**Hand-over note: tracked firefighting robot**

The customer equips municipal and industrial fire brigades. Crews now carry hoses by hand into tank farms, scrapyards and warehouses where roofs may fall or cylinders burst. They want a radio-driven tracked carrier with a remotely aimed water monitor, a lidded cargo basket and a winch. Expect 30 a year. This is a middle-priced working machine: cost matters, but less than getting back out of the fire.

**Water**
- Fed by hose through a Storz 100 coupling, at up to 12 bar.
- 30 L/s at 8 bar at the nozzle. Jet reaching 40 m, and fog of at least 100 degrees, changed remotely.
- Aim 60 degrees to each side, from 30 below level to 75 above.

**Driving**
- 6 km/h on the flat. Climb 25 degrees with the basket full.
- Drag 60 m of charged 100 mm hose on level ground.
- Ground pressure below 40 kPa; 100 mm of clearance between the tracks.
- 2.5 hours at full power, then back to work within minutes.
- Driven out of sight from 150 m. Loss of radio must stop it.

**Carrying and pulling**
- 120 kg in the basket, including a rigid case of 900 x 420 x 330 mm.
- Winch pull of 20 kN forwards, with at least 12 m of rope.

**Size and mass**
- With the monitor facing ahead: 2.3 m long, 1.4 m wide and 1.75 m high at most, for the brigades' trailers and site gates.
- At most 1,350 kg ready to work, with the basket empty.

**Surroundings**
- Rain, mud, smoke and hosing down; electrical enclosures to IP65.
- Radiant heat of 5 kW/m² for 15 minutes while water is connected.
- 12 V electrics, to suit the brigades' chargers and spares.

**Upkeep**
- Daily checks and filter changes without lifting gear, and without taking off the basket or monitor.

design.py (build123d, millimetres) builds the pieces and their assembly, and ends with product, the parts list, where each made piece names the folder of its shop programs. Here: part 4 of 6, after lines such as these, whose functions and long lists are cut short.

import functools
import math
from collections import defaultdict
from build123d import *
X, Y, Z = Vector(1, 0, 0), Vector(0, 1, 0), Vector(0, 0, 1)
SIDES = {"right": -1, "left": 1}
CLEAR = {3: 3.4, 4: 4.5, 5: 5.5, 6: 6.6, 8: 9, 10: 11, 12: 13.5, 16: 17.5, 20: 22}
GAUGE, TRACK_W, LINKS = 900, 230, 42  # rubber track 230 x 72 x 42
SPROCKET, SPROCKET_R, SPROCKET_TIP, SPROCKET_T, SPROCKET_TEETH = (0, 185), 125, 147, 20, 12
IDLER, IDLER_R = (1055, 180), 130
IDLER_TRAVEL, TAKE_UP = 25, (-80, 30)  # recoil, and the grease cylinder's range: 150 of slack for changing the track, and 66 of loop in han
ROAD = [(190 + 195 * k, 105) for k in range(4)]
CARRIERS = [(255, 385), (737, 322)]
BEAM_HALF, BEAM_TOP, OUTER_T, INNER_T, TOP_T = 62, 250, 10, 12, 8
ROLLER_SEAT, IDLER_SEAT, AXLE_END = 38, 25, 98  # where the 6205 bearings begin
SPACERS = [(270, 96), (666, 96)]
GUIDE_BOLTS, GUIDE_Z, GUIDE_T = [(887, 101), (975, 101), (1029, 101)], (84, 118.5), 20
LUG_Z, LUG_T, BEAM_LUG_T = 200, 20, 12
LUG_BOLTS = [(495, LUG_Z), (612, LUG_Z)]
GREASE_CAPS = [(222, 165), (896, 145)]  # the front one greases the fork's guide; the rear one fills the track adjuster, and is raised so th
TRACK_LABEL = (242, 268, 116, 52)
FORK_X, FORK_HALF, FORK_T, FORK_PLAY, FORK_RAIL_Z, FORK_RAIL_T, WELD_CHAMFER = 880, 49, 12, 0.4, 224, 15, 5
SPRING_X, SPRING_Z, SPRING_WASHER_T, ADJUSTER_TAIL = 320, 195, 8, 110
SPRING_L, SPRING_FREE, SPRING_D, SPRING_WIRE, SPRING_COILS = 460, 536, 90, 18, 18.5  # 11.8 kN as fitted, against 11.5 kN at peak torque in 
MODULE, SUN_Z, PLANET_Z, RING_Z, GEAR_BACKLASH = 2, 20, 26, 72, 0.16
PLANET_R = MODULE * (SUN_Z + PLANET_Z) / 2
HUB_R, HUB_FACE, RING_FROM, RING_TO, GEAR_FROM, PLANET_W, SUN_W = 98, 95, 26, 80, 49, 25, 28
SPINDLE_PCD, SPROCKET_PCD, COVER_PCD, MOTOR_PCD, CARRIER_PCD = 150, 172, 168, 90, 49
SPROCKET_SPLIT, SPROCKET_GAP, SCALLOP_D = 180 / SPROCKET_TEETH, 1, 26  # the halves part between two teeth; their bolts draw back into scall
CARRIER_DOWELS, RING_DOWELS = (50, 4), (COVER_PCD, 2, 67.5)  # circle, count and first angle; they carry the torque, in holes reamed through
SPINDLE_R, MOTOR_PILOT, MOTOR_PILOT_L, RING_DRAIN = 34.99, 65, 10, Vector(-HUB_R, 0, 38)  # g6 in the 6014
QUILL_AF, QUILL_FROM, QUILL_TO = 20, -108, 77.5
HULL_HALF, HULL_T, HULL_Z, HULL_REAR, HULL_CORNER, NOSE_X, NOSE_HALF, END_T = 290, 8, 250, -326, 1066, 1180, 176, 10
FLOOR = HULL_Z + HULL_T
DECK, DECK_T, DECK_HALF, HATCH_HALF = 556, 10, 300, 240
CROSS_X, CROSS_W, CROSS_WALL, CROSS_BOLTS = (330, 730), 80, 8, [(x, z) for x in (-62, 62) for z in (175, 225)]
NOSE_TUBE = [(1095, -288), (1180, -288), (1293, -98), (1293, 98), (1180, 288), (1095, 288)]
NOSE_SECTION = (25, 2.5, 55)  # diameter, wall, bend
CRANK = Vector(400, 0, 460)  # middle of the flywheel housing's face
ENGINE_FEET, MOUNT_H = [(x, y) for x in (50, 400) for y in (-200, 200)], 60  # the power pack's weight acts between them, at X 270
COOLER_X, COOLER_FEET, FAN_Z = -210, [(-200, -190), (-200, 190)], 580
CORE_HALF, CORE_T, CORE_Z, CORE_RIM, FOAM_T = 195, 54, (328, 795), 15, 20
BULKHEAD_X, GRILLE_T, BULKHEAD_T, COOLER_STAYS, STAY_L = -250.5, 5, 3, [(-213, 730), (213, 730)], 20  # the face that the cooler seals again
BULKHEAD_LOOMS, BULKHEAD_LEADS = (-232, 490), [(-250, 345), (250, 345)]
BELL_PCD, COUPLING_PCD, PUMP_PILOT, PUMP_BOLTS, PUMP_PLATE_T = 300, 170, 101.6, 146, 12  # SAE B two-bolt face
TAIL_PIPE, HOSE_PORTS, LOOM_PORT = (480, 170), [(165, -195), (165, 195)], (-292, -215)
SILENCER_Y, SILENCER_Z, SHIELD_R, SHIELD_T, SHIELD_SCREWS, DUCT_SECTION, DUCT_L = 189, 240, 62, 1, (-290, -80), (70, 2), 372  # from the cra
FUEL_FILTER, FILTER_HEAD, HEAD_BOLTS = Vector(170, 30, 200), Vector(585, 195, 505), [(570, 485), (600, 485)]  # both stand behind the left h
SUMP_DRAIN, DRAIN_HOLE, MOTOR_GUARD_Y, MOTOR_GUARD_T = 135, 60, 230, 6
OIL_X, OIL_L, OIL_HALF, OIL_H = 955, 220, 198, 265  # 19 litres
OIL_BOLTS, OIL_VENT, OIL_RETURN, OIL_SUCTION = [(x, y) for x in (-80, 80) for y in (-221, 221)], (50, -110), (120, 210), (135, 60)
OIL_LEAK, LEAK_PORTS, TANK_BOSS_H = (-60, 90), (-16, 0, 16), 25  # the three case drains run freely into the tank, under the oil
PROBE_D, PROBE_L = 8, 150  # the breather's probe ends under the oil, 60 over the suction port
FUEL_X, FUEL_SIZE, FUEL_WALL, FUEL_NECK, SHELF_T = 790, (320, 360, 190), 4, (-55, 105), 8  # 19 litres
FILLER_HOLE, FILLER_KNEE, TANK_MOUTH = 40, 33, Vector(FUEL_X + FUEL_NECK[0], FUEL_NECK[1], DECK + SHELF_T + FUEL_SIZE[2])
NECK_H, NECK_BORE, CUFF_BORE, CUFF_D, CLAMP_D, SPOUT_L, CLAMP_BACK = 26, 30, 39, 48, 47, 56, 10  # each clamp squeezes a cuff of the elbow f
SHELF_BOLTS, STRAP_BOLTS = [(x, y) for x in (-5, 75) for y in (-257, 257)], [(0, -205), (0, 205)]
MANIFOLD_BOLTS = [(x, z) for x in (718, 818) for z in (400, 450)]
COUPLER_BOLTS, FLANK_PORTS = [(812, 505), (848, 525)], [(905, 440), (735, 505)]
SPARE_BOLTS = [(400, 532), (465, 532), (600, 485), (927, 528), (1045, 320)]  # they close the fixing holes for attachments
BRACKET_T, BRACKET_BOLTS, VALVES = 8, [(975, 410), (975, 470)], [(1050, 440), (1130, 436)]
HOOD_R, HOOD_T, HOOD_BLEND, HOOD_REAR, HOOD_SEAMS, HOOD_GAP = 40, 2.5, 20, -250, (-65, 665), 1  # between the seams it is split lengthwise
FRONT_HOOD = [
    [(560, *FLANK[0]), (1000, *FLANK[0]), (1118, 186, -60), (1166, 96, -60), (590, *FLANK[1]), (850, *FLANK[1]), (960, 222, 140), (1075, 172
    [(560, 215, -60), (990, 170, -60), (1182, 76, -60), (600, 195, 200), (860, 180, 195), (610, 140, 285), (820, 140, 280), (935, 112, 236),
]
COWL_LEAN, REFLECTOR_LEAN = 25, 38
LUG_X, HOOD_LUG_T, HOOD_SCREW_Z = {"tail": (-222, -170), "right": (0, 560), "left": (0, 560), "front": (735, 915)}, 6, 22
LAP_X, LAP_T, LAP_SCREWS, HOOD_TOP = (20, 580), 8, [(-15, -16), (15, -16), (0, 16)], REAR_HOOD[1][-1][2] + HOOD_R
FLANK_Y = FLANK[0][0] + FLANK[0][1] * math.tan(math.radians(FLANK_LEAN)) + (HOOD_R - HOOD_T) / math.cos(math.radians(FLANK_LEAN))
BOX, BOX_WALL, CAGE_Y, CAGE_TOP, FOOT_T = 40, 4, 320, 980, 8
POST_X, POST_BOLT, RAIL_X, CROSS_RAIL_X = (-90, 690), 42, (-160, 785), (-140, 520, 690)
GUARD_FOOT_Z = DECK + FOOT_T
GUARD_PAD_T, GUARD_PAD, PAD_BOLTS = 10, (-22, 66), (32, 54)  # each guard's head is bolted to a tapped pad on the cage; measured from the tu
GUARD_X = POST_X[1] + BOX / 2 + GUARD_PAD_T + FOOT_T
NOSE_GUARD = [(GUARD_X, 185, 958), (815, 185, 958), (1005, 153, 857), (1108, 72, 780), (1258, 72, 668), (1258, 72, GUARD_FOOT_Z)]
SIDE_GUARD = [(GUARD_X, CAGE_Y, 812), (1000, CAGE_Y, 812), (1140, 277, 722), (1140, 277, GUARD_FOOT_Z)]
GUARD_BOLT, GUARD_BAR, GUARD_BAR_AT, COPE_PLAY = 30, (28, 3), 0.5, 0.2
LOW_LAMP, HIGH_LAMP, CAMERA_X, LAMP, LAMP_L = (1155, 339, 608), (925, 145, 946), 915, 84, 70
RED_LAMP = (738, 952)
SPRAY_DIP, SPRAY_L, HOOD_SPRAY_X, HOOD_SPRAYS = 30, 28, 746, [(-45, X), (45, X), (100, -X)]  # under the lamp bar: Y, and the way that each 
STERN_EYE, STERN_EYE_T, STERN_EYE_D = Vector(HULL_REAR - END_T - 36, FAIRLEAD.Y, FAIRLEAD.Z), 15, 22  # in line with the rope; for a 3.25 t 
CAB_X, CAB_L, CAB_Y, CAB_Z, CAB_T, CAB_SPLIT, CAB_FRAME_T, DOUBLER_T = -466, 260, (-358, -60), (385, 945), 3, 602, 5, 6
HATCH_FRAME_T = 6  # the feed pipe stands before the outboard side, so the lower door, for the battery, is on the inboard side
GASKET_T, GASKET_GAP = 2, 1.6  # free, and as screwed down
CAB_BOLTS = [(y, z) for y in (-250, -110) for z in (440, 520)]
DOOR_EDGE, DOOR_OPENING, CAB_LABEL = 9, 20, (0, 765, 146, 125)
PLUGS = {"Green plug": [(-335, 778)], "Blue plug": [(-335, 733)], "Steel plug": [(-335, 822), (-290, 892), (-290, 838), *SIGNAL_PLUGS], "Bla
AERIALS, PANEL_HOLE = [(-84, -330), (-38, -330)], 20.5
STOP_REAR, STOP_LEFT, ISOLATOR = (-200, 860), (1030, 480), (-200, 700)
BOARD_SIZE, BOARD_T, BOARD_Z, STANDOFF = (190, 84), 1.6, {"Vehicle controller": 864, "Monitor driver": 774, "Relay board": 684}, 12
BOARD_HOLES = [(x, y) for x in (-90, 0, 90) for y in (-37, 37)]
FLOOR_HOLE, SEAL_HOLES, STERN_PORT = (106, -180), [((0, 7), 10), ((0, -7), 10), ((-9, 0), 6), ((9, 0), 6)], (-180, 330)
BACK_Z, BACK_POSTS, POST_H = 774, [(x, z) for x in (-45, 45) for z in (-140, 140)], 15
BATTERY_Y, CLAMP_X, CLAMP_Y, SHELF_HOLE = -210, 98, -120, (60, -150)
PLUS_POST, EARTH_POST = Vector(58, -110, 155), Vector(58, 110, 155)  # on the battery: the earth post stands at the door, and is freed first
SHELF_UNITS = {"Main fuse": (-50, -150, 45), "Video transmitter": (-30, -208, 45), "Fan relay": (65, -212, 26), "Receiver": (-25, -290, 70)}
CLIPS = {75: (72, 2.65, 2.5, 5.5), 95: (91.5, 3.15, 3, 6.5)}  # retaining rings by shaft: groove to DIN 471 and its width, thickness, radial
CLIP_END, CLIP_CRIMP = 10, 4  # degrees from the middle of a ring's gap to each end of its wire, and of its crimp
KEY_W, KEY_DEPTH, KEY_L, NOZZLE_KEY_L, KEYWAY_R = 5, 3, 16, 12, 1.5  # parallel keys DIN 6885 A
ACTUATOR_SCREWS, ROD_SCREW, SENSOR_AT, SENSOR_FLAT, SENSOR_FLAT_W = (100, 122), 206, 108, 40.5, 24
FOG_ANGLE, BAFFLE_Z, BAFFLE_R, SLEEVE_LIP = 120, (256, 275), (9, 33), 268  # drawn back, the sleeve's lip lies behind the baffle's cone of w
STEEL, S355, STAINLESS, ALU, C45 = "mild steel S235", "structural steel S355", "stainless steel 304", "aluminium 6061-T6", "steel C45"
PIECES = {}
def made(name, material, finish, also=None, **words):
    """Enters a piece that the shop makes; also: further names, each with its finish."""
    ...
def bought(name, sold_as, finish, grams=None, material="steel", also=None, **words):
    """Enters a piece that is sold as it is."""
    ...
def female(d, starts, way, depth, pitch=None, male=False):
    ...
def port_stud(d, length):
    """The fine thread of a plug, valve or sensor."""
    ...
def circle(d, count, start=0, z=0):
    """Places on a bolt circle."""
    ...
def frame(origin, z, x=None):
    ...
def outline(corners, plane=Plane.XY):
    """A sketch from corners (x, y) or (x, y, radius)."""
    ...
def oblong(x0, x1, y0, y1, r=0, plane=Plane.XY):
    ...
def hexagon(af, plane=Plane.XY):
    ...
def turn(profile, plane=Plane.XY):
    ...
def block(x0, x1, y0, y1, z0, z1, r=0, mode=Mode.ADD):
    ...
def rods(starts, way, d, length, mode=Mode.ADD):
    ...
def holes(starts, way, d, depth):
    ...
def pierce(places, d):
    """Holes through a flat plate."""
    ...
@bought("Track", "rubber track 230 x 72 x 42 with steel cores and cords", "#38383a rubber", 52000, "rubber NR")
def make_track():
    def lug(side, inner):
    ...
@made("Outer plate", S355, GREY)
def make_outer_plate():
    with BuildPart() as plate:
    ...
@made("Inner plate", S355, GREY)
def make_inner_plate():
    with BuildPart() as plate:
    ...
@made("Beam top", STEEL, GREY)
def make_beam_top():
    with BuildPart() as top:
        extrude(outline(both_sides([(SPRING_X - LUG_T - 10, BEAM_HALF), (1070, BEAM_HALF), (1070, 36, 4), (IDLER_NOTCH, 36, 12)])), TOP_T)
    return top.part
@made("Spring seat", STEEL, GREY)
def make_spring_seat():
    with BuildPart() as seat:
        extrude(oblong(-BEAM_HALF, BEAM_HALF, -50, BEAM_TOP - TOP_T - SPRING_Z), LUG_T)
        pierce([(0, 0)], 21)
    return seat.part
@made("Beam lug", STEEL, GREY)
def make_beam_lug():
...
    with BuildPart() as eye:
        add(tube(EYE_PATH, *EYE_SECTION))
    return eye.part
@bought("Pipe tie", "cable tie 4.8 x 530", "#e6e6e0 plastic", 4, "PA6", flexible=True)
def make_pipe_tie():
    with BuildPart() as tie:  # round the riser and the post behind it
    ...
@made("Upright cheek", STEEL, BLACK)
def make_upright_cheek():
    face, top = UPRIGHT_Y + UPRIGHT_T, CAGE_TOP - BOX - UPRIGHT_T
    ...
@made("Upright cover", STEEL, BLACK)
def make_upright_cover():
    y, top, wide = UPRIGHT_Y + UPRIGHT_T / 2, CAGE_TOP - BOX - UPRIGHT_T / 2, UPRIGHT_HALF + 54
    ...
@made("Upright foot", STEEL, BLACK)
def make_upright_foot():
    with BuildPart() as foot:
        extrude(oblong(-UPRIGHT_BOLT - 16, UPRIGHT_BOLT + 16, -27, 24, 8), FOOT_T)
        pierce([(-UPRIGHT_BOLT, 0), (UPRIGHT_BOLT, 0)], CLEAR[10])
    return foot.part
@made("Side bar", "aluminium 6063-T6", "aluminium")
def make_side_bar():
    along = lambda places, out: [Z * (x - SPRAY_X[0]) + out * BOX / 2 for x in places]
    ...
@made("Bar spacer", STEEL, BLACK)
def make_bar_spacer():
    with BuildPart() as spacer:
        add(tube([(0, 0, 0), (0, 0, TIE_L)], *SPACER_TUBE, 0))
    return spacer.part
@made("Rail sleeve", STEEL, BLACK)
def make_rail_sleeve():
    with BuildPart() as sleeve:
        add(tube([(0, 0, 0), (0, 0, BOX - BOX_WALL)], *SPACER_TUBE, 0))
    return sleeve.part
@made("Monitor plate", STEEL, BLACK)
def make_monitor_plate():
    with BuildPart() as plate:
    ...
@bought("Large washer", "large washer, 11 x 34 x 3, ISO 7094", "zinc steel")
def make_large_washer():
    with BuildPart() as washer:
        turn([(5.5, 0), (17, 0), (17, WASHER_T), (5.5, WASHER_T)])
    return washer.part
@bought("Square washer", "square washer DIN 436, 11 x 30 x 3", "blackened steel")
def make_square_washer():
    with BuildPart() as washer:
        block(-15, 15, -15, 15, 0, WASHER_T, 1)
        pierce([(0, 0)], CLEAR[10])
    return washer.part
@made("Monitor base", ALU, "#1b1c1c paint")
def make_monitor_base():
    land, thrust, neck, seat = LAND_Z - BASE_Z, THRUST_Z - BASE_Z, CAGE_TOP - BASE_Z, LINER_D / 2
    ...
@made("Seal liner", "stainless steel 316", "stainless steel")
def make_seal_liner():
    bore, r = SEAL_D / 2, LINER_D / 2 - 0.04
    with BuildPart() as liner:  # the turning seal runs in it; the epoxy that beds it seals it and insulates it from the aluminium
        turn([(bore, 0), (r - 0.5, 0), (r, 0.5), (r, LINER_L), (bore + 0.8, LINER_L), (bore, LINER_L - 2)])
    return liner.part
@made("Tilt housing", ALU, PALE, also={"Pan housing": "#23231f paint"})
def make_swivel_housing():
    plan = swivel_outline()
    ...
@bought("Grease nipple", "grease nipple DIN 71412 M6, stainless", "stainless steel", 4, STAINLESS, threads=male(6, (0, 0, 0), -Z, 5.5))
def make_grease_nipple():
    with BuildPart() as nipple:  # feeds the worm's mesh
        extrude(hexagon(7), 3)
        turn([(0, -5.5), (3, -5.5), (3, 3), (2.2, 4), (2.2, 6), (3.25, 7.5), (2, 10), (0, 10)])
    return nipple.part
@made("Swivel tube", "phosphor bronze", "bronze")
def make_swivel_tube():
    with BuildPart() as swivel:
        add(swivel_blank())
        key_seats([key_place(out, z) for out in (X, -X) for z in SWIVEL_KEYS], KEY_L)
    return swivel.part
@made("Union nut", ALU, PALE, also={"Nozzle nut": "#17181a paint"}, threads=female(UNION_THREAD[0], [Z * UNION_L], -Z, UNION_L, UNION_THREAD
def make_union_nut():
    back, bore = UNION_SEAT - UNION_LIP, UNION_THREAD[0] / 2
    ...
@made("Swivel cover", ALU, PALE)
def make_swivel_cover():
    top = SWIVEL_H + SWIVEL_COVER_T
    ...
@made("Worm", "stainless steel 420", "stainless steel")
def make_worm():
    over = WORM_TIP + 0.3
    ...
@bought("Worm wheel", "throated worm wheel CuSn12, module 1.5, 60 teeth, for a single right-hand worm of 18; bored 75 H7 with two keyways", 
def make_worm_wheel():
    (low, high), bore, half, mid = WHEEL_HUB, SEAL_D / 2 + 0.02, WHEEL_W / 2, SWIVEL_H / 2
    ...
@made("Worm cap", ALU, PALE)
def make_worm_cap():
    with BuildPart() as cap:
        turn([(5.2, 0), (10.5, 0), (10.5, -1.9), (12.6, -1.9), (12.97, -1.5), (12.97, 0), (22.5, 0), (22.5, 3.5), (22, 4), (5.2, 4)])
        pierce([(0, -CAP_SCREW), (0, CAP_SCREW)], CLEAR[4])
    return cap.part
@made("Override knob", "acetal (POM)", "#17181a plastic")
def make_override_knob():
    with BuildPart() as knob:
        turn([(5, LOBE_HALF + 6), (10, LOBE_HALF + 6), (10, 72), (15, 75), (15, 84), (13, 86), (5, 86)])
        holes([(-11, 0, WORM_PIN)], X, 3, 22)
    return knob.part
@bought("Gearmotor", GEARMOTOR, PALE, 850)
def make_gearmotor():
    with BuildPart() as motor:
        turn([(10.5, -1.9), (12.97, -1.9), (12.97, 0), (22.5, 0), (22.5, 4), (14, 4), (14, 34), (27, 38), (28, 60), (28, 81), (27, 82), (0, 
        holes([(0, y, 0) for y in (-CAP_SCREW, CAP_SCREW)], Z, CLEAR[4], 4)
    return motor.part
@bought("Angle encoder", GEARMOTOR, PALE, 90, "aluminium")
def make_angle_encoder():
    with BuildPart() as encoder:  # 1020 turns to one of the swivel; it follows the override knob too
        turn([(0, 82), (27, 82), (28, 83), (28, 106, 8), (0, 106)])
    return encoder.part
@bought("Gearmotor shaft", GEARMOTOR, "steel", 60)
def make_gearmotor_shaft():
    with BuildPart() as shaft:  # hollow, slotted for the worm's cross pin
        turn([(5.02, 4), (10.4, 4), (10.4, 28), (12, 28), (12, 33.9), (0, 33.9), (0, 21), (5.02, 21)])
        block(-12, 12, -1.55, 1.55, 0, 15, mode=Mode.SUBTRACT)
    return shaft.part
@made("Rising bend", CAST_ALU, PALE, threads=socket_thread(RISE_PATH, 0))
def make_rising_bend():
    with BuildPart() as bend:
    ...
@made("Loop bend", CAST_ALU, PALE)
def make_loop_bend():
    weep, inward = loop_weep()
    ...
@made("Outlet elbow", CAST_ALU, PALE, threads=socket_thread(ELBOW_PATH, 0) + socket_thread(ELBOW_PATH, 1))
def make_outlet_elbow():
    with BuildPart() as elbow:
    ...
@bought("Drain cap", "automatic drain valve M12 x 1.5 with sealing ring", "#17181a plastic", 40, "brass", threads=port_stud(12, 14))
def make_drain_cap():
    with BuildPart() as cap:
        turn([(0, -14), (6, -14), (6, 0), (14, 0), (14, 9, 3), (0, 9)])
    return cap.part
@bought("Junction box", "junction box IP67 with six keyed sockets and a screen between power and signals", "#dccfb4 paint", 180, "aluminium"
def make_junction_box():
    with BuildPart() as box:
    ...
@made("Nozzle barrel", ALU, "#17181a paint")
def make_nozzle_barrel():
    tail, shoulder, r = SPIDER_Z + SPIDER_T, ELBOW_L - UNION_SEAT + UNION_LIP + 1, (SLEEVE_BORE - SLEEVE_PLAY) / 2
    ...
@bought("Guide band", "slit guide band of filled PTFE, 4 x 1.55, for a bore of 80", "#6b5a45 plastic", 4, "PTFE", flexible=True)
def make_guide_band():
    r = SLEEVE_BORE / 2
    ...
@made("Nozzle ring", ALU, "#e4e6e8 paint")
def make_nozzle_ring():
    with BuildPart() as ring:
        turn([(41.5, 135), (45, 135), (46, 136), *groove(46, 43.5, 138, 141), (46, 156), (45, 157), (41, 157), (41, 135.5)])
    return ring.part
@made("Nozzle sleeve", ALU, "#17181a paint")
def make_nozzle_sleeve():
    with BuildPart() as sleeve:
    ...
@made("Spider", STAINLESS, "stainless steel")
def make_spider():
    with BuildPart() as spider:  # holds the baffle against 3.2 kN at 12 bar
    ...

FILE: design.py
@made("Baffle", "stainless steel 303", "stainless steel", threads=female(10, [Z * BAFFLE_Z[0]], Z, BAFFLE_Z[1] - BAFFLE_Z[0]))
def make_baffle():
    (low, high), (hub, rim) = BAFFLE_Z, BAFFLE_R
    cone = (rim - hub) / math.tan(math.radians(FOG_ANGLE / 2))
    with BuildPart() as baffle:  # leaves a ring gap of 5 at the barrel's mouth: 30 litres a second at 8 bar
        turn([(0, low), (hub, low), (rim, low + cone), (rim, high - 1), (rim - 1, high), (0, high)])
        holes([Z * low], Z, 10, high - low)
    return baffle.part


ACTUATOR = "screw actuator 12 V 2 A, 1000 N at 4 mm/s, 20 mm stroke, with potentiometer, IP67"


@bought("Nozzle actuator", ACTUATOR, "#1c1e24 plastic", 520, "PA6")
def make_nozzle_actuator():
    with BuildPart() as case:
        extrude(outline([(57, 58, 8), (100, 62, 14), (108, 150, 30), (106, 195, 10), (57, 195, 4)], ACROSS), 25, both=True)
        block(-14, 14, 42, 58, 90, 132)
        holes([(0, 70, 195)], -Z, 12.2, 55)
        holes([(0, 42, z) for z in ACTUATOR_SCREWS], Y, CLEAR[5], 70)
        holes([(0, 95.01, z) for z in ACTUATOR_SCREWS], Y, 10, 20)
    return case.part


@bought("Actuator rod", ACTUATOR, "stainless steel", 60)
def make_actuator_rod():
    with BuildPart() as rod:
        rods([(0, 70, 141)], Z, 12, 60)
        block(-8, 8, 54, 78, ROD_SCREW - 7, ROD_SCREW + 7)
        holes([(0, 54, ROD_SCREW)], Y, CLEAR[5], 24)
    return rod.part


@bought("Pressure sensor", "water pressure sensor 0 to 25 bar, M10 x 1 with sealing ring", "#4a4c50 paint", 80, threads=port_stud(10, 10))
def make_pressure_sensor():
    with BuildPart() as sensor:
        turn([(0, -10), (5, -10), (5, 0), (10, 0), (10, 12), (16, 14), (16, 30, 3), (0, 30)])
    return sensor.part


# ---------------------------------------------------------------- standard parts

HEX = {5: (8, 3.5, 4.7), 6: (10, 4, 5.2), 8: (13, 5.3, 6.8), 10: (16, 6.4, 8.4), 12: (18, 7.5, 10.8), 16: (24, 10, 14.8), 20: (30, 12.5, 18)}  # flats, head, nut
SOCKET_HEAD = {3: (5.5, 2.5), 4: (7, 3), 5: (8.5, 4), 6: (10, 5), 8: (13, 6), 10: (16, 8), 12: (18, 10)}
BUTTON_HEAD = {5: (9.5, 2.75, 3), 6: (10.5, 3.3, 4)}
STANDARDS = {"Bolt": "ISO4017", "Cap screw": "ISO4762", "Button screw": "ISO7380", "Nut": "ISO4032", "Lock nut": "ISO7040", "Washer": "ISO7089", "Threaded rod": "ROD", "Pin": "ISO2338", "O-ring": "ORING", "Stand-off": "STANDOFF"}
WETTED = ("Lock nut M10", "Nut M10", "Threaded rod M10x245", "Cap screw M6x65", "Button screw M5x10")  # A2
OILED = ("O-ring 60x3",)


@functools.cache
def make_standard(name):
    """A screw, nut, washer, pin or O-ring, by its name."""
    kind, _, size = name.rpartition(" ")
    d, *rest = map(int, size.lstrip("M").split("x"))
    with BuildPart() as part:
        if kind == "Bolt":
            extrude(hexagon(HEX[d][0]), HEX[d][1])
        elif kind == "Cap screw":
            rods([(0, 0, 0)], Z, SOCKET_HEAD[d][0], d)
            extrude(hexagon(SOCKET_HEAD[d][1], Plane.XY.offset(d)), -0.55 * d, mode=Mode.SUBTRACT)
        elif kind == "Button screw":
            head, high, key = BUTTON_HEAD[d]
            turn([(0, 0), (head / 2, 0), (head / 2, 0.5), (0.42 * head, 0.55 * high), (0.26 * head, high), (0, high)])
            extrude(hexagon(key, Plane.XY.offset(high)), -0.6 * high, mode=Mode.SUBTRACT)
        elif kind in ("Nut", "Lock nut"):
            extrude(hexagon(HEX[d][0]), HEX[d][2])
            if kind == "Lock nut":
                rods([Z * HEX[d][2]], Z, 0.92 * HEX[d][0], 0.3 * d)
            pierce([(0, 0)], d)
        elif kind == "Washer":
            turn([(8.5, 0), (15, 0), (15, 3), (8.5, 3)])
        elif kind == "Pin":
            rods([(0, 0, 0)], Z, d, rest[0])
        elif kind == "O-ring":
            Torus((d + rest[0]) / 2, rest[0] / 2)
        elif kind == "Stand-off":
            turn([(d / 2, 0), (2.1, 0), (2.1, rest[0]), (d / 2, rest[0])])
        if kind in ("Bolt", "Cap screw", "Button screw", "Threaded rod"):
            rods([(0, 0, 0)], -Z, d, rest[0])
    return part.part


# Bearings and seals: bore, inner ring's outside, outside, width, what is bought, grams
RINGS = {
    "Roller bearing": (25, 33.6, 52, 15, "deep-groove ball bearing 6205-2RS C3, 25 x 52 x 15, sealed and greased for life", 130),
    "Hub bearing": (70, 83, 110, 20, "deep-groove ball bearing 6014 C3, 70 x 110 x 20, open", 600),
    "Swivel bearing": (75, 81, 95, 10, "four-point thin-section ball bearing 75 x 95 x 10, stainless, sealed", 150),
    "Worm bearing": (10, 15.1, 26, 8, "angular contact ball bearing 7000, 10 x 26 x 8, sealed", 20),
    "Hub seal": (84.92, 91, 110.06, 10, "cassette seal 85 x 110 x 10", 110),  # its coated steel cases are sold tight for their seats
}

for _name, (*_, _sold_as, _grams) in RINGS.items():
    for _ring, _share in (("inner", 0.3), ("outer", 0.7)):
        PIECES[f"{_name} {_ring}"] = {"bought": _sold_as, "material": "steel", "finish": "steel", "grams": round(_grams * _share)}


@functools.cache
def make_ring(name):
    """The inner or the outer part of a bearing or seal."""
    kind, _, which = name.rpartition(" ")
    bore, middle, outside, width, *_ = RINGS[kind]
    with BuildPart() as ring:
        if which == "inner":
            turn([(bore / 2, 0), (middle / 2, 0), (middle / 2, width), (bore / 2, width)])
        else:
            land = (outside - (middle - bore)) / 2
            turn([(middle / 2 + 0.05, 0.3), (land, 0.3), (land, 0), (outside / 2, 0), (outside / 2, width), (land, width), (land, width - 0.3), (middle / 2 + 0.05, width - 0.3)])
    return ring.part


for _size in ("30x3", "30x8", "40x25", "50x10", "60x3", "60x10", "85x8"):
    PIECES[f"Grommet {_size}"] = {"bought": f"rubber grommet, hole by wall {_size}", "material": "rubber EPDM", "finish": "black rubber"}


def grommet_rim(r, wall, bore):
    turn([(bore, 2), (r + 2.5, 2), (r + 2.5, 0), (r, 0), (r, -wall), (r + 0.8, -wall), (r - 0.5, -wall - 3), (bore, -wall - 3)])


@functools.cache
def make_grommet(name):
    hole, wall = map(int, name.split()[1].split("x"))
    with BuildPart() as ring:
        grommet_rim(hole / 2, wall, hole / 2 - 1.5)
    return ring.part


@bought("Cable seal", "sealing grommet IP65 for a 32 mm hole, two cables of 10, one of 6 and a hose of 6", "black rubber", material="rubber EPDM")
def make_cable_seal():
    with BuildPart() as seal:
        grommet_rim(16, CAB_T, 0)
        for at, d in SEAL_HOLES:
            pierce([at], d)
    return seal.part


@bought("Needle bearing", "drawn cup needle bearing HK2020, 20 x 26 x 20", "steel", 24)
def make_needle_bearing():
    with BuildPart() as cup:
        turn([(10.018, 0), (13, 0), (13, 20), (10.018, 20)])  # the circle under the needles, as pressed in
    return cup.part


for _length in (KEY_L, NOZZLE_KEY_L):
    PIECES[f"Key {KEY_W}x{_length}"] = {"bought": f"parallel key DIN 6885 A {KEY_W} x {KEY_W} x {_length}, stainless", "material": STAINLESS, "finish": "stainless steel"}
for _shaft in CLIPS:
    PIECES[f"Retaining ring {_shaft}"] = {"bought": f"two-turn spiral retaining ring for a shaft of {_shaft}, stainless flat wire", "material": STAINLESS, "finish": "stainless steel", "flexible": True}


@functools.cache
def make_key(name):
    half = int(name.rpartition("x")[2]) / 2
    with BuildPart() as key:
        block(-half, half, -KEY_W / 2, KEY_W / 2, 0, KEY_W, KEY_W / 2)
    return key.part


@functools.cache
def make_retaining_ring(name):
    d, _, t, wall = CLIPS[int(name.split()[-1])]
    wire = t / 2 - 0.05
    section = lambda z, angle: oblong(d / 2, d / 2 + wall, z, z + wire, 0, Plane.XZ).rotate(Axis.Z, angle)
    with BuildPart() as ring:  # two turns of flat wire, with a crimp between its two ends
        revolve(section(0, CLIP_END), Axis.Z, 360 - CLIP_END - CLIP_CRIMP)
        loft([section(0, -CLIP_CRIMP), section(t - wire, CLIP_CRIMP)])
        revolve(section(t - wire, CLIP_CRIMP), Axis.Z, 360 - CLIP_END - CLIP_CRIMP)
        pierce([(0, 0)], d)
    return ring.part


# ---------------------------------------------------------------- where each copy sits, and the order in which it goes on
#
# Screws in tapped metal are locked with thread compound; those through the hoods and the doors are not, as they come out for service.

PLACES, BODIES = defaultdict(list), defaultdict(list, frame=[])
JOINS, JOINTS, COUPLES, STOPS, SPRINGS, DRIVES, GROUPS = [], [], [], [], [], [], []


class Stage:
    """Something that is built up on a bench of its own, and then goes on as one."""

    def __init__(self, name, body="frame"):
        self.name, self.body, self.steps = name, body, []

    def copy(self, piece, place, body=None):
        kind, _, size = piece.rpartition(" ")
        if kind in STANDARDS and piece not in PIECES:
            PIECES[piece] = {"bought": f"{STANDARDS[kind]} {size}", **({"material": "rubber NBR" if piece in OILED else "rubber EPDM"} if kind == "O-ring" else {"material": STAINLESS} if piece in WETTED else {})}
        PLACES[piece].append(place)
        BODIES[body or self.body].append(name := f"{piece}-{len(PLACES[piece])}")
        return name

    def step(self, names, way=None, travel=300, **words):
        self.steps.append({"put": names, **({"from": list(way), "travel": travel} if way else {}), **words})

    def put(self, piece, place, way=None, travel=300, body=None, **words):
        """One copy; weld, press, glue, snap, tie and clamp name the copies that it is joined to."""
        name = self.copy(piece, place, body)
        for how in ("weld", "press", "glue", "snap", "tie", "clamp"):
            JOINS.extend([name, other, how] for other in words.pop(how, ()))
        self.step([name], way, travel, **words)
        return name

    def unit(self, parts, place, way=None, travel=300, **words):
        """The parts of one bought unit, each with its body."""
        names = [self.copy(piece, place, body) for piece, body in parts]
        self.step(names, way, travel, **words)
        return names

    def fasten(self, piece, points, out, body=None, then=()):
        """Screws, nuts or washers that bear at these points and come on from the side out; then: the rest of their way, outward."""
        size = piece.rpartition(" ")[2].lstrip("M").split("x")
        travel = int(size[1]) + 2 if size[1:] else 30
        for p in points:
            name = self.copy(piece, frame(p, out), body)
            if then:
                self.step([name], path=[list(move) for move in (out * travel, *then)])
            else:
                self.step([name], out, travel)

    def bearing(self, kind, place, way, inner, outer, travel=120, outside="press"):
        """inner, outer: the body of each ring, and the copy that it is fast on or in, if any."""
        names = self.unit([(f"{kind} inner", inner[0]), (f"{kind} outer", outer[0])], place, way, travel)
        JOINS.extend([name, seat[1], how] for name, seat, how in zip(names, (inner, outer), ("press", outside)) if seat[1:])
        return names

    def mount(self, stage, way=None, travel=300, **words):
        GROUPS.append({"group": stage.name, "steps": stage.steps})
        self.step(["@" + stage.name], way, travel, **words)


def hinge(name, on, at, axis, **words):
    JOINTS.append({"name": name, "type": "hinge", "on": on, "moves": name, "at": list(at), "axis": list(axis), **words})


def along_side(y, t=0):
    """The place of a plate that is sketched in (X, Z), lies at y, and reaches t further in +Y."""
    return frame((0, y + max(t, 0), 0), -Y, X)


def across(x):
    """The place of a plate that is sketched in (Y, Z), with its back at x."""
    return frame((x, 0, 0), X, Y)


def wheel_drive(word, at, out):
    """The planetary hub: spindle and carrier stand still, the ring turns with the sprocket.

    Spindle and carrier, and hub and ring, come as pairs that were reamed together, and go on mark to mark.
    The ring's two faces are sealed with liquid gasket.
    """
    wheel, sun_body = f"{word} sprocket", f"{word} sun"
    hub_stage = Stage(f"{word} hub", wheel)
    hub = hub_stage.put("Wheel hub", at)
    spots = lambda points: [(at * Pos(p)).position for p in points]
    spindle = f"Spindle-{len(PLACES['Spindle']) + 1}"
    hub_stage.bearing("Hub bearing", at * Pos(0, 0, -34), -out, ("frame",), (wheel, hub))
    hub_stage.bearing("Hub seal", at * Pos(0, 0, -46), -out, ("frame", spindle), (wheel, hub))
    hub_stage.put("Hub spacer", at * Pos(0, 0, -14), out, 60, "frame")
    hub_stage.bearing("Hub bearing", at * Pos(0, 0, 6), out, ("frame",), (wheel, hub))
    drive = Stage(f"{word} drive")
    drive.put("Spindle", at)
    drive.mount(hub_stage, out, 150)
    for p in circle(*CARRIER_DOWELS, z=17):
        drive.put("Pin 10x24", at * Pos(p), out, 30, press=[spindle])
    for p in circle(*RING_DOWELS, RING_FROM - 15):
        drive.put("Pin 8x30", at * Pos(p), out, 30, wheel, press=[hub])
    carrier = drive.put("Planet carrier", at, out, 60)
    drive.fasten("Cap screw M12x25", spots(circle(CARRIER_PCD, 4, 45, 35.5)), out)
    planets = []
    for k, centre in enumerate(circle(2 * PLANET_R, 4)):
        body, place = f"{word} planet {k + 1}", at * Pos(centre) * Rot(0, 0, 90 * k + 180 / PLANET_Z)
        stage = Stage(body + " set", body)
        planets.append(stage.put("Planet gear", place * Pos(0, 0, GEAR_FROM)))
        stage.put("Needle bearing", place * Pos(0, 0, GEAR_FROM + 2.5), out, 40, press=planets[-1:])
        drive.mount(stage, out, 60)
        drive.put("Planet pin", place, out, 70, press=[carrier])
        hinge(body, "frame", (place * Pos(0, 0, GEAR_FROM + PLANET_W / 2)).position, Y)
    ring = drive.put("Ring gear", at, out, 90, wheel)
    sun = drive.put("Sun gear", at * Pos(0, 0, GEAR_FROM), out, 60, sun_body)
    drive.put("Quill shaft", at * Pos(0, 0, QUILL_FROM), out, 220, sun_body)
    drive.put("Hub cover", at, out, 40, wheel)
    drive.fasten("Cap screw M10x70", spots(circle(COVER_PCD, 4, 22.5, HUB_FACE - 10)), out, wheel)
    drive.put("Oil plug", at * Pos(0, 0, HUB_FACE - 3), out, 30, wheel)
    drive.put("Hub drain plug", at * frame(RING_DRAIN + X * 0.5, -X), -X, 20, wheel)
    hinge(wheel, "frame", at.position, Y)
    hinge(sun_body, "frame", at.position, Y)
    COUPLES.extend({"follows": f"{word} planet {k + 1}", "drive": wheel, "ratio": RING_Z / PLANET_Z, "between": [p, ring]} for k, p in enumerate(planets))
    COUPLES.append({"follows": sun_body, "drive": f"{word} planet 1", "ratio": -PLANET_Z / SUN_Z, "between": [sun, planets[0]]})
    return drive


def track_unit(word, s):
    out, mid = Y * s, s * GAUGE / 2
    spot = lambda p, v: Vector(p[0], mid + s * v, p[1])
    axis = lambda p, v=0, flip=1: frame(spot(p, v), out * flip, X)
    plate = lambda v0, v1: along_side(min(mid + s * v0, mid + s * v1), v1 - v0)
    back, face, line = -BEAM_HALF - INNER_T, BEAM_HALF + OUTER_T, lambda x: frame((x, mid, SPRING_Z), X, Y)
    rail_at = lambda flip: frame(spot((0, FORK_RAIL_Z + FORK_RAIL_T / 2), flip * (BEAM_HALF - GUIDE_T / 2)), Z * flip * s, X)

    beam = Stage(f"{word} beam")
    inner = beam.put("Inner plate", plate(back, -BEAM_HALF))
    top = beam.put("Beam top", Pos(0, mid, BEAM_TOP - TOP_T), out, weld=[inner])
    seat = beam.put("Spring seat", line(SPRING_X - LUG_T), out, weld=[inner, top])
    for p in LUG_BOLTS:
        beam.put("Beam lug", plate(BEAM_HALF - BEAM_LUG_T, BEAM_HALF) * Pos(*p), -Z, weld=[top])
    beam.put("Fork rail", rail_at(-1), -Z, weld=[inner])
    unit = Stage(f"{word} track unit")
    unit.mount(beam)
    unit.put("Fork guide", plate(-BEAM_HALF, GUIDE_T - BEAM_HALF), -Z)
    for p in SPACERS:
        unit.put("Plate spacer", axis(p), out)
    unit.fasten("Bolt M10x30", [spot(p, back) for p in SPACERS + GUIDE_BOLTS], -out)

    wheels = {}
    for k, p in enumerate(ROAD + CARRIERS):
        body = f"{word} roller {k + 1}"
        stage = Stage(body + " set")
        wheels[body] = stage.put("Roller", axis(p), body=body)
        stage.put("Roller axle", axis(p), out, 220)
        for flip in (1, -1):
            stage.bearing("Roller bearing", axis(p, flip * ROLLER_SEAT, flip), out * flip, ("frame",), (body, wheels[body]))
            stage.put("Wheel seal", axis(p, flip * (ROLLER_SEAT + 15), flip), out * flip, 60, body, press=[wheels[body]])
            stage.put("Dirt cap", axis(p, flip * (ROLLER_SEAT + 15), flip), out * flip, 60)
        unit.mount(stage, out)
        hinge(body, "frame", spot(p, 0), Y)
    unit.fasten("Lock nut M16", [spot(p, back) for p in ROAD + CARRIERS], -out)

    recoil, slide, idler = f"{word} recoil", f"{word} fork", f"{word} idler"
    welded = Stage(f"{word} fork weldment", slide)
    head = welded.put("Fork head", line(FORK_X))
    arms = [welded.put("Fork arm", plate(v, v + FORK_T) * Pos(*IDLER), out * math.copysign(1, v), weld=[head]) for v in (FORK_HALF, -FORK_HALF - FORK_T)]
    wheel = Stage(f"{word} idler set", slide)
    wheels[idler] = wheel.put("Idler", axis(IDLER), body=idler)
    for flip in (1, -1):
        wheel.bearing("Roller bearing", axis(IDLER, flip * IDLER_SEAT, flip), out * flip, (slide,), (idler, wheels[idler]))
        wheel.put("Wheel seal", axis(IDLER, flip * (IDLER_SEAT + 15), flip), out * flip, 60, idler, press=[wheels[idler]])
        wheel.put("Dirt cap", axis(IDLER, flip * (IDLER_SEAT + 15), flip), out * flip, 60)
        if flip > 0:
            wheel.put("Idler spacer", axis(IDLER, -IDLER_SEAT), -out, 100)
    fork = Stage(f"{word} tensioner", slide)
    fork.mount(welded)
    fork.mount(wheel, X)
    fork.put("Idler axle", axis(IDLER), out, 150, press=arms)  # a light press in the arms, and the side plates keep it in
    barrel, piston = fork.unit([("Adjuster barrel", recoil), ("Adjuster piston", slide)], line(SPRING_X), -X, 100)
    fork.put("Spring washer", line(SPRING_X + SPRING_L), -X, 620, recoil)
    spring = fork.put("Recoil spring", line(SPRING_X), -X, 620, "frame")
    unit.mount(fork, X, 950)
    nut = unit.put("Lock nut M20", frame((SPRING_X - LUG_T, mid, SPRING_Z), -X), -X, ADJUSTER_TAIL, recoil)  # draws the spring to its length once; grease sets the track's tension
    JOINTS.append({"name": recoil, "type": "slide", "on": "frame", "moves": recoil, "at": [SPRING_X, mid, SPRING_Z], "axis": list(X), "range": [-IDLER_TRAVEL, 0]})
    JOINTS.append({"name": slide, "type": "slide", "on": recoil, "moves": slide, "at": [SPRING_X + ADJUSTER_GLAND, mid, SPRING_Z], "axis": list(X), "range": list(TAKE_UP), "holds_by": [barrel, piston]})
    hinge(idler, slide, spot(IDLER, 0), Y)
    STOPS.extend([{"joint": recoil, "at": 0, "between": [nut, seat]}, {"joint": recoil, "at": -IDLER_TRAVEL, "between": [barrel, seat]}])
    STOPS.extend({"joint": slide, "at": end, "between": [stop, barrel]} for end, stop in zip(TAKE_UP, (head, piston)))
    SPRINGS.append({"copy": spring, "from": ["frame", [SPRING_X, mid, SPRING_Z]], "to": [recoil, [SPRING_X + SPRING_L, mid, SPRING_Z]]})

    unit.mount(wheel_drive(word, axis(SPROCKET), out), out)
    ring = lambda d, count, start, v: [(axis(SPROCKET) * Pos(p)).position for p in circle(d, count, start, v)]
    unit.fasten("Bolt M12x25", ring(SPINDLE_PCD, 8, 22.5, back), -out)
    sealed = Stage(f"{word} motor with its seal")
    motor = sealed.unit([("Track motor", "frame"), ("Track motor shaft", f"{word} sun")], axis(SPROCKET, back))
    sealed.put("O-ring 60x3", axis(SPROCKET, back + MOTOR_PILOT_L / 2), out, 20)
    unit.mount(sealed, -out, 100)
    unit.fasten("Cap screw M10x30", ring(MOTOR_PCD, 4, 45, back - 16), -out)
    DRIVES.append({"joint": f"{word} sprocket", "by": motor, "rated": 670, "peak": 800, "speed": 830, "brake": True})

    unit.put("Fork guide", plate(BEAM_HALF - GUIDE_T, BEAM_HALF), out)
    cheek = Stage(f"{word} outer weldment")
    outer = cheek.put("Outer plate", plate(BEAM_HALF, face))
    cheek.put("Fork rail", rail_at(1), -out, weld=[outer])
    unit.mount(cheek, out)
    unit.fasten("Washer M16", [spot(p, face) for p in ROAD + CARRIERS], out)
    unit.fasten("Lock nut M16", [spot(p, face + 3) for p in ROAD + CARRIERS], out)
    unit.fasten("Bolt M10x25", [spot(p, face) for p in SPACERS + GUIDE_BOLTS], out)
    unit.fasten("Bolt M8x20", [spot(p, face) for p in LUG_BOLTS], out)
    for p in GREASE_CAPS:
        unit.put("Grease cap", axis(p, face), out, 40)
    unit.put("Track type plate", axis(TRACK_LABEL, face), out, 40, glue=[outer])

    robot.mount(unit, out, 500)
    robot.fasten("Bolt M12x25", [spot((x + dx, z), back - INNER_T) for x in CROSS_X for dx, z in CROSS_BOLTS], -out, then=[out * -15, Z * -300])
    for turned in (0, 180):
        place = axis(SPROCKET, -SPROCKET_T / 2) * Rot(0, 0, turned)
        away = Plane(place * Rot(0, 0, SPROCKET_SPLIT)).y_dir
        sprocket = robot.put("Sprocket half", place, body=f"{word} sprocket", path=[list(away * 25), [0, 0, math.copysign(80, away.Z)], [-300, 0, 0]])
    for p in ring(SPROCKET_PCD, 8, 0, -SPROCKET_T / 2):
        away = (p - spot(SPROCKET, -SPROCKET_T / 2)).normalized()
        robot.fasten("Bolt M12x35", [p], -out, f"{word} sprocket", then=[away * 30, Z * (-200 if away.Z < -0.1 else 400)])
    track = robot.put("Track", along_side(mid), out, 400)
    COUPLES.extend({"follows": body, "drive": f"{word} sprocket", "between": [name, sprocket], "belt": track} for body, name in wheels.items())


def grommet(piece, at, out):
    robot.put(piece, frame(at, out), out, 40)


def hull():
    stage = Stage("hull")
    tub = stage.put("Hull tub", Pos())
    stern = stage.put("Hull stern", across(HULL_REAR - END_T), -X, weld=[tub])
    nose = stage.put("Hull nose", Pos(0, 0, FLOOR), X, weld=[tub])
    stage.put("Stern eye", along_side(STERN_EYE.Y - STERN_EYE_T / 2, STERN_EYE_T), -Z, weld=[tub, stern])
    for x in CROSS_X:
        beam = stage.put("Cross beam", frame((x, -CROSS_HALF, HULL_Z - CROSS_W / 2), Y, X), -Z, weld=[tub])
        for s in (-1, 1):
            stage.put("Beam flange", along_side(min(s * CROSS_HALF, s * (CROSS_HALF + INNER_T)), INNER_T) * Pos(x, 0), Y * s, weld=[beam])
            if x == CROSS_X[0]:
                stage.put("Motor guard", Pos(0, s * MOTOR_GUARD_Y, 0), -Z, weld=[tub, beam])
    stage.put("Exhaust duct", Pos(*TAIL_PIPE, FLOOR), Z, weld=[tub])
    bulkhead = stage.put("Cooler bulkhead", across(BULKHEAD_X - BULKHEAD_T), Z, weld=[tub])
    deck = stage.put("Deck", Pos(0, 0, DECK - DECK_T), Z, weld=[tub, stern, nose, bulkhead])
    tube_z = DECK - DECK_T - NOSE_SECTION[0] / 2
    rim = stage.put("Nose tube", Pos(0, 0, tube_z), -Z, 400, weld=[deck])
    stage.put("Rear grille", across(BULKHEAD_X - GRILLE_T) * Pos(0, DECK), Z, weld=[deck])
    for x in sorted({x for places in LUG_X.values() for x in places}):
        for s in (-1, 1):
            stage.put("Hood lug", Pos(x, s * FLANK_Y, DECK) * Rot(0, 0, 90 - 90 * s), Z, weld=[deck])
    robot.mount(stage)
    for x, y in (NOSE_TUBE[0], NOSE_TUBE[-1]):
        robot.put("Tube plug", frame((x, y, tube_z), -X), path=[[-11, 0, 0], [0, math.copysign(100, y), 0]], press=[rim])
    for at in on_flank(FLANK_PORTS):
        grommet("Grommet 30x8", at, -Y)
    grommet("Grommet 50x10", (HULL_REAR - END_T, *STERN_PORT), -X)
    grommet("Grommet 60x10", (*LOOM_PORT, DECK), Z)
    grommet("Grommet 60x3", (BULKHEAD_X, *BULKHEAD_LOOMS), X)
    for lead, port in zip(BULKHEAD_LEADS, HOSE_PORTS):
        grommet("Grommet 30x3", (BULKHEAD_X, *lead), X)
        grommet("Grommet 85x8", (*port, FLOOR), Z)
    robot.fasten("Bolt M8x12", on_flank(SPARE_BOLTS), -Y)


def engine_bay():
    wall = HULL_T - HULL_HALF
    robot.put("Stop button", frame(*on_flank([STOP_LEFT], HULL_HALF), Y), Y, 40)
    robot.put("Panel nut", frame(*on_flank([STOP_LEFT], -wall), -Y), -Y, 100)
    robot.put("Valve manifold", Pos(0, wall, 0), path=[[0, 80, 0], [0, 0, 500]])
    robot.fasten("Bolt M8x20", on_flank(MANIFOLD_BOLTS), -Y)

    def set_down(stage, feet, *first):
        for x, y in feet:
            stage.put("Rubber mount", Pos(x, y, FLOOR), -Z, 40)
        robot.mount(stage, path=[*first, [0, 0, 800]])
        robot.fasten("Bolt M10x25", [(x, y, HULL_Z) for x, y in feet], -Z)

    stage = Stage("cooler on its mounts")
    cooler = stage.unit([("Cooler", "frame"), ("Fan", "fan")], Pos(COOLER_X, 0, FAN_Z))
    stage.put("Cooler seal", across((BULKHEAD_X + COOLER_X - CORE_T / 2 - FOAM_T) / 2), -X, 40, glue=cooler[:1])
    for p in COOLER_STAYS:
        stage.put("Cooler stay", frame((BULKHEAD_X, *p), X), -X, 40)
    stage.fasten("Button screw M6x10", [(BULKHEAD_X + STAY_L + 3, *p) for p in COOLER_STAYS], X)
    set_down(stage, COOLER_FEET, [10, 0, 0])
    robot.fasten("Cap screw M6x12", [(BULKHEAD_X - GRILLE_T, *p) for p in COOLER_STAYS], -X)
    hinge("fan", "frame", (COOLER_X + 65, 0, FAN_Z), X)
    DRIVES.append({"joint": "fan", "by": cooler, "rated": 0.6, "peak": 1.2, "speed": 15000})

    pack, at = Stage("power pack"), Pos(CRANK)
    engine = [pack.copy("Engine", at), pack.copy("Flywheel", at, "crankshaft"), *(pack.copy(p, at) for p in ("Starter", "Alternator", "Air filter", "Silencer", "Header tank", "Governor")),
              pack.copy("Oil filter", at * frame((-315, 112, 20), Y)), pack.copy("Fuel filter", at * frame(FUEL_FILTER, -Z))]
    pack.step(engine)
    pack.put("Pump coupling", at, X, 60, "crankshaft")
    pack.fasten("Bolt M8x25", [CRANK + p for p in about_x(COUPLING_PCD, 6, x=-20)], X, "crankshaft")
    pack.put("Pump plate", at * across(0), path=[[40, 0, 0], [0, 0, -400]])
    pack.fasten("Bolt M10x30", [CRANK + p for p in about_x(BELL_PCD, 6, 30, PUMP_PLATE_T)], X)
    pack.unit([("Pump", "frame"), ("Pump shaft", "crankshaft")], at * Pos(PUMP_PLATE_T, 0, 0), X, 200)
    pack.fasten("Bolt M12x30", [CRANK + p for p in about_x(PUMP_BOLTS, 2, x=PUMP_PLATE_T + 14)], X)
    pack.put("Heat shield", at, Y, 150)
    pack.fasten("Button screw M6x10", [CRANK + p + Y * SHIELD_T for p in SHIELD_SEATS], Y)
    set_down(pack, ENGINE_FEET)
    hinge("crankshaft", "frame", CRANK - X * 80, X)
    DRIVES.append({"joint": "crankshaft", "by": engine[:2], "rated": 59, "peak": 71, "speed": 18000})

    tank, at = Stage("oil tank"), Pos(OIL_X, 0, FLOOR)
    saddle = tank.put("Oil tank saddle", at)
    trough = tank.put("Oil tank trough", at, -Z, weld=[saddle])
    tank.put("Oil tank end", at * across(OIL_L / 2 - 9), X, weld=[saddle, trough])
    ports = {"Breather": (at * Pos(*OIL_VENT, OIL_H - 6), Z, saddle), "Tank drain plug": (at * frame(Z * 10, -Z), -Z, trough)}
    for piece, port in (("Return union", OIL_RETURN), ("Drain union", OIL_LEAK), ("Suction valve", OIL_SUCTION)):
        ports[piece] = (at * frame((6 - OIL_L / 2, *port), -X, Z), -X, trough)
    for piece, (place, way, wall) in ports.items():
        tank.put("Suction boss" if piece == "Suction valve" else "Tank boss", place, way, 60, weld=[wall])
    robot.mount(tank, Z, 600)
    robot.fasten("Bolt M8x12", [(OIL_X + x, y, FLOOR + 3) for x, y in OIL_BOLTS], Z)
    for piece, (place, way, _) in ports.items():
        onward = {"Breather": [Z * PROBE_L], "Drain union": [Y * -25, Z * 500], "Suction valve": [X * -40, Z * 500]}.get(piece, [])
        robot.put(piece, place * Pos(0, 0, TANK_BOSS_H), path=[list(move) for move in (way * 20, *onward)])
    robot.put("Filter head", Pos(FILTER_HEAD), path=[[0, -50, 0], [0, 0, 500]])
    robot.fasten("Bolt M8x20", on_flank(HEAD_BOLTS, HULL_HALF), Y)
    robot.put("Return filter", Pos(FILTER_HEAD), Z, 16)

    robot.put("Fuel shelf", Pos(FUEL_X, 0, DECK), Z)
    robot.fasten("Bolt M8x16", [(FUEL_X + x, y, DECK + SHELF_T) for x, y in SHELF_BOLTS], Z)
    at = Pos(FUEL_X, 0, DECK + SHELF_T)
    fuel = robot.put("Fuel tank", at, Z)
    filler, out = Stage("tank elbow with its clamps"), filler_seat()[1]
    elbow = filler.put("Tank elbow", Pos(TANK_MOUTH), clamp=[fuel])
    filler.put("Hose clamp", frame(TANK_MOUTH + Z * CLAMP_BACK, -Z, X), -Z, 220, clamp=[elbow])
    filler.put("Hose clamp", frame(TANK_MOUTH + Z * FILLER_KNEE + out * (SPOUT_L - CLAMP_BACK), -out, X), out, 30, clamp=[elbow])  # tightened on the filler neck through the left hood's opening
    robot.mount(filler, Z, 220)
    robot.put("Tank strap", at, Z)
    robot.fasten("Bolt M8x12", [(FUEL_X + x, y, DECK + SHELF_T + 2) for x, y in STRAP_BOLTS], Z)

    robot.put("Multi-coupler", Pos(0, -HULL_HALF, 0), -Y)
    robot.fasten("Cap screw M8x65", on_flank(COUPLER_BOLTS, -HULL_HALF - 54), -Y)
    robot.put("Valve bracket", along_side(-HULL_HALF), -Y)
    robot.fasten("Bolt M8x16", on_flank(BRACKET_BOLTS, -HULL_HALF - BRACKET_T), -Y)
    for piece, (x, z) in zip(("Diverter valve", "Coupler block"), VALVES):
        robot.put(piece, along_side(-HULL_HALF - BRACKET_T) * Pos(x, z), -Y)
        robot.fasten("Cap screw M6x35", on_flank([(x, z - 25), (x, z + 25)], -HULL_HALF - BRACKET_T - 28), -Y)


def cabinet():
    at, box = Pos(CAB_X, 0, 0), Stage("cabinet")
    floor_z, shelf_z, back = CAB_Z[0] + DOOR_OPENING - 2, CAB_SPLIT + CAB_T / 2, CAB_Y[1] - CAB_T
    shell = box.put("Cabinet shell", at)
    box.put("Cabinet doubler", at * across(CAB_HALF - CAB_T - DOUBLER_T), -X, weld=[shell])
    for x, z in BACK_POSTS:
        box.put("Plate post", along_side(back) * Pos(CAB_X + x, BACK_Z + z), -Y, 400, weld=[shell])
    levels = {"Cabinet shelf": shelf_z, "Cabinet floor": floor_z, "Cabinet roof": CAB_Z[1]}
    plates = {piece: box.put(piece, at * Pos(0, 0, z - CAB_T), -Y, 400, weld=[shell]) for piece, z in levels.items()}
    rear = box.put("Cabinet rear wall", at * across(-CAB_HALF), -X, weld=[shell, *plates.values()])  # every outside seam is welded tight over its whole length
    box.put("Door frame", at * along_side(CAB_Y[0]), -Y, weld=[shell, rear, *plates.values()])
    box.put("Hatch frame", at * along_side(CAB_Y[1], HATCH_FRAME_T), Y, weld=[shell, rear])
    robot.mount(box, -X)
    robot.fasten("Bolt M10x20", [(CAB_X + CAB_HALF - CAB_T - DOUBLER_T, y, z) for y, z in CAB_BOLTS], -X, then=[X * -50, Y * 400])

    robot.put("Cable seal", Pos(CAB_X + FLOOR_HOLE[0], FLOOR_HOLE[1], floor_z), Z, 40, snap=[plates["Cabinet floor"]])
    grommet("Grommet 60x3", (CAB_X + SHELF_HOLE[0], SHELF_HOLE[1], shelf_z), Z)

    panel, face = Stage("board panel"), along_side(back - POST_H) * Pos(CAB_X, 0)
    plate = panel.put("Back plate", face * Pos(0, BACK_Z))
    for piece, z in BOARD_Z.items():
        for x, y in BOARD_HOLES:
            panel.put("Stand-off M3x12", face * Pos(x, y + z), Y, 20, press=[plate])
        panel.put(piece, face * Pos(0, z, STANDOFF), -Y, 60)
        panel.fasten("Cap screw M3x8", [(face * Pos(x, y + z, STANDOFF + BOARD_T)).position for x, y in BOARD_HOLES], -Y)
    robot.mount(panel, -Y, 400)
    robot.fasten("Button screw M5x10", [(face * Pos(x, BACK_Z + z, CAB_T)).position for x, z in BACK_POSTS], -Y)

    seats = [(piece, Vector(CAB_X + CAB_HALF, y, z), X) for piece, places in PLUGS.items() for y, z in places] + [("Aerial", Vector(CAB_X + x, y, CAB_Z[1]), Z) for x, y in AERIALS]
    seats += [("Stop button", Vector(CAB_X - CAB_HALF, *STOP_REAR), -X), ("Isolator", Vector(CAB_X - CAB_HALF, *ISOLATOR), -X)]
    for piece, p, out in seats:
        robot.put(piece, frame(p, out), out, 42 if piece == "Isolator" else 24 if piece == "Stop button" else 15)
        robot.put("Panel nut", frame(p - out * CAB_T, -out), -out, 45)
    for piece, (x, y, half) in SHELF_UNITS.items():
        robot.put(piece, Pos(CAB_X + x, y, shelf_z), path=[[0, 0, 50], [0, -400, 0]])
        robot.fasten("Button screw M5x16", [(CAB_X + x + dx, y, shelf_z + 5) for dx in (-half, half)], Z, then=[Z * 100, Y * -400])
        robot.fasten("Lock nut M5", [(CAB_X + x + dx, y, shelf_z - CAB_T) for dx in (-half, half)], -Z)
    covered = Stage("battery with its cover")
    battery = covered.put("Battery", Pos(CAB_X, BATTERY_Y, floor_z))
    covered.put("Terminal cover", Pos(PLUS_POST + (CAB_X, BATTERY_Y, floor_z)), Z, 30, press=[battery])
    robot.mount(covered, Y, 400)
    for s in (-1, 1):
        robot.put("Battery clamp", Pos(CAB_X + s * CLAMP_X, CLAMP_Y, floor_z) * Rot(0, 0, 90 - 90 * s), path=[[0, 0, 15], [0, 200, 0]])
    for piece, z, out in (("Cap screw M6x30", 17, Z), ("Lock nut M6", -CAB_T, -Z)):
        robot.fasten(piece, [(CAB_X + s * CLAMP_X, CLAMP_Y, floor_z + z) for s in (-1, 1)], out)
    y = CAB_Y[1] + HATCH_FRAME_T
    robot.put("Lower gasket", at * along_side(y - (GASKET_T - GASKET_GAP) / 2, GASKET_T), Y)
    robot.put("Lower door", at * along_side(y + GASKET_GAP, CAB_T), Y)
    robot.fasten("Button screw M5x10", [(CAB_X + x, y + GASKET_GAP + CAB_T, z) for x, z in door_screws("lower")], Y)

    y = CAB_Y[0] - CAB_FRAME_T
    robot.put("Upper gasket", at * along_side(y + (GASKET_T - GASKET_GAP) / 2), -Y)
    leaf = robot.put("Upper door", at * along_side(y - GASKET_GAP), -Y)
    robot.fasten("Button screw M5x10", [(CAB_X + x, y - GASKET_GAP - CAB_T, z) for x, z in door_screws("upper")], -Y)
    robot.put("Cabinet type plate", at * along_side(y - GASKET_GAP - CAB_T) * Pos(*CAB_LABEL[:2]), -Y, 40, glue=[leaf])


def screw_down(which):
    for at, out in hood_screws(which):
        robot.fasten("Button screw M6x10", [at + Z * DECK], out)


def tail_hood():
    robot.put("Tail hood", Pos(0, 0, DECK), Z, 500)
    screw_down("tail")

def hoods():
    half = Stage("right hood with laps")
    half.put("Right hood", Pos(0, 0, DECK))
    for x in LAP_X:
        half.put("Hood lap", Pos(x, 0, DECK + HOOD_TOP - HOOD_T - LAP_T), -Z, 60)
    half.fasten("Button screw M6x10", [p + Z * DECK for p in lap_screws(-1)], Z)
    robot.mount(half, path=[[0, 0, 12], [1400, 0, 0]])
    screw_down("right")
    shell = robot.put("Front hood", Pos(0, 0, DECK), path=[[0, 0, 12], [700, 0, 0]])
    screw_down("front")
    for s, seat in zip((-1, 1), inlet_seats()):
        robot.put("Air inlet", Pos(0, 0, DECK) * seat, Plane(seat).z_dir, 40, snap=[shell])
        a, b = (Vector(x, s * y, z + DECK) for x, y, z in FRONT_HOOD[0][7:9])
        brow = frame(a, Z, b - a) * Rot(-s * REFLECTOR_LEAN, 0, 0)
        robot.put("Reflector", brow, Plane(brow).z_dir, 20, glue=[shell])
    at, out = filler_seat()
    robot.put("Fuel cap", frame(at + Z * DECK, out), out, 70, snap=[shell])


def service_hood():
    robot.put("Left hood", Pos(0, 0, DECK), path=[[0, 0, 18], [0, 450, 0]])
    screw_down("left")
    robot.fasten("Button screw M6x10", [p + Z * DECK for p in lap_screws(1)], Z, then=[Z * 20, Y * 400])


def guard_pads(s):
    """The pads of the nose guard and the side guard on this side, each on the face of the cage."""
    return [frame((POST_X[1] + BOX / 2, s * points[0][1], points[0][2]), X, along) for points, along in ((NOSE_GUARD, Y * s), (SIDE_GUARD, -Z))]


def cage():
    stage = Stage("cage weldment")
    lengthwise = lambda s: frame((RAIL_X[0], s * CAGE_Y, RAIL_Z), X, Y)
    rails = {-1: stage.put("Right rail", lengthwise(-1))}
    crosses = [stage.put("Front rail" if x == POST_X[1] else "Cross rail", frame((x, -CROSS_RAIL_HALF, RAIL_Z), Y, -X), Y, weld=[rails[-1]]) for x in CROSS_RAIL_X]
    rails[1] = stage.put("Left rail", lengthwise(1), Y, weld=crosses)
    for s in SIDES.values():
        for x in POST_X:
            post = stage.put("Cage post", Pos(x, s * CAGE_Y, GUARD_FOOT_Z), -Z, weld=[rails[s]])
            stage.put("Post foot", Pos(x, s * CAGE_Y, DECK), -Z, weld=[post])
        for place, member in zip(guard_pads(s), (crosses[-1], post)):
            stage.put("Guard pad", place, X, 40, weld=[member])
    fitted = Stage("cage")
    fitted.mount(stage)
    for s, side_rail in rails.items():
        for x, out in zip(RAIL_X, (-X, X)):
            fitted.put("Rail plug", frame((x, s * CAGE_Y, RAIL_Z), out, Y), out, 20, press=[side_rail])
    fitted.unit([("Warning lamp", None), ("Warning lens", None)], frame((RED_LAMP[0], -CAGE_Y - BOX / 2, RAIL_Z), -Y, X), -Y)
    fitted.fasten("Cap screw M6x50", [(RED_LAMP[0], -CROSS_RAIL_HALF, RAIL_Z)], Y)
    robot.mount(fitted, Z, 600)
    robot.fasten("Bolt M10x20", [(x, y, GUARD_FOOT_Z) for x, y in cage_bolts()], Z)


def guards():
    """Three weldments, each tacked together in place on its robot. With their twelve bolts out, the front and right hoods slide off forward."""
    for word, s in SIDES.items():
        stage, (x, y, _), lamp = Stage(f"{word} guard weldment"), SIDE_GUARD[-1], Vector(LOW_LAMP[0], s * LOW_LAMP[1], LOW_LAMP[2])
        side = stage.put(f"{word.title()} side guard", Pos())
        stage.put("Side guard head", guard_pads(s)[1] * Pos(0, 0, GUARD_PAD_T), -X, 40, weld=[side])
        stage.put("Lamp shelf", Pos(x, s * y, lamp.Z - 5 * (s > 0)) * Rot(90 - 90 * s, 0, 0), Y * s, weld=[side])
        stage.put("Guard foot", Pos(x, s * y, DECK), -Z, weld=[side])
        fitted = Stage(f"{word} guard")
        fitted.mount(stage)
        fitted.unit([("Work lamp", None), ("Lamp lens", None)], Pos(lamp), X)
        fitted.put("Amber marker", Pos(lamp - Z * 5), X)
        fitted.fasten("Bolt M8x20", [lamp - Z * 8], -Z)
        robot.mount(fitted, X, 400)
        for place in tie_places(s):
            robot.put("Cable tie", place, tie=[side], in_place="tied")

    stage, (a, b) = Stage("nose guard weldment"), (Vector(p[0], 0, p[2]) for p in NOSE_GUARD[3:5])
    head = stage.put("Nose guard head", across(GUARD_X - FOOT_T) * Pos(0, NOSE_GUARD[0][2]))
    right = stage.put("Right nose guard", Pos(), X, 600, weld=[head])
    bar = stage.put("Guard bar", frame(a + (b - a) * GUARD_BAR_AT, b - a, Y), Y, 40, weld=[right])
    left = stage.put("Left nose guard", Pos(), Y, 40, weld=[head, bar])
    for hoop, s in ((right, -1), (left, 1)):
        stage.put("Guard foot", Pos(NOSE_GUARD[-1][0], s * NOSE_GUARD[-1][1], DECK), -Z, weld=[hoop])
    x, y, z = HIGH_LAMP
    stage.put("Lamp bar", Pos(0, 0, z - 6), Z, weld=[head])
    fitted = Stage("nose guard")
    fitted.mount(stage)
    for s in (-1, 1):
        fitted.unit([("Work lamp", None), ("Lamp lens", None)], Pos(x, s * y, z), X)
    fitted.put("Camera", Pos(CAMERA_X, 0, z), Z)
    fitted.fasten("Bolt M8x16", [(x, -y, z - 6), (x, y, z - 6), (CAMERA_X, 0, z - 6)], -Z)
    for y, throw in HOOD_SPRAYS:
        fitted.put("Spray nozzle", frame((HOOD_SPRAY_X, y, z - 6), -Z, throw), -Z, 30)
    robot.mount(fitted, X, 600)
    for s in (-1, 1):
        for pad, onward in zip(guard_pads(s), (Z * 300, X * 120 + Y * s * 60)):
            robot.fasten("Bolt M8x16", [(pad * Pos(x, 0, GUARD_PAD_T + FOOT_T)).position for x in PAD_BOLTS], X, then=[onward])
    robot.fasten("Bolt M8x16", [(x + GUARD_BOLT, y, GUARD_FOOT_Z) for x, y in guard_feet()], Z)
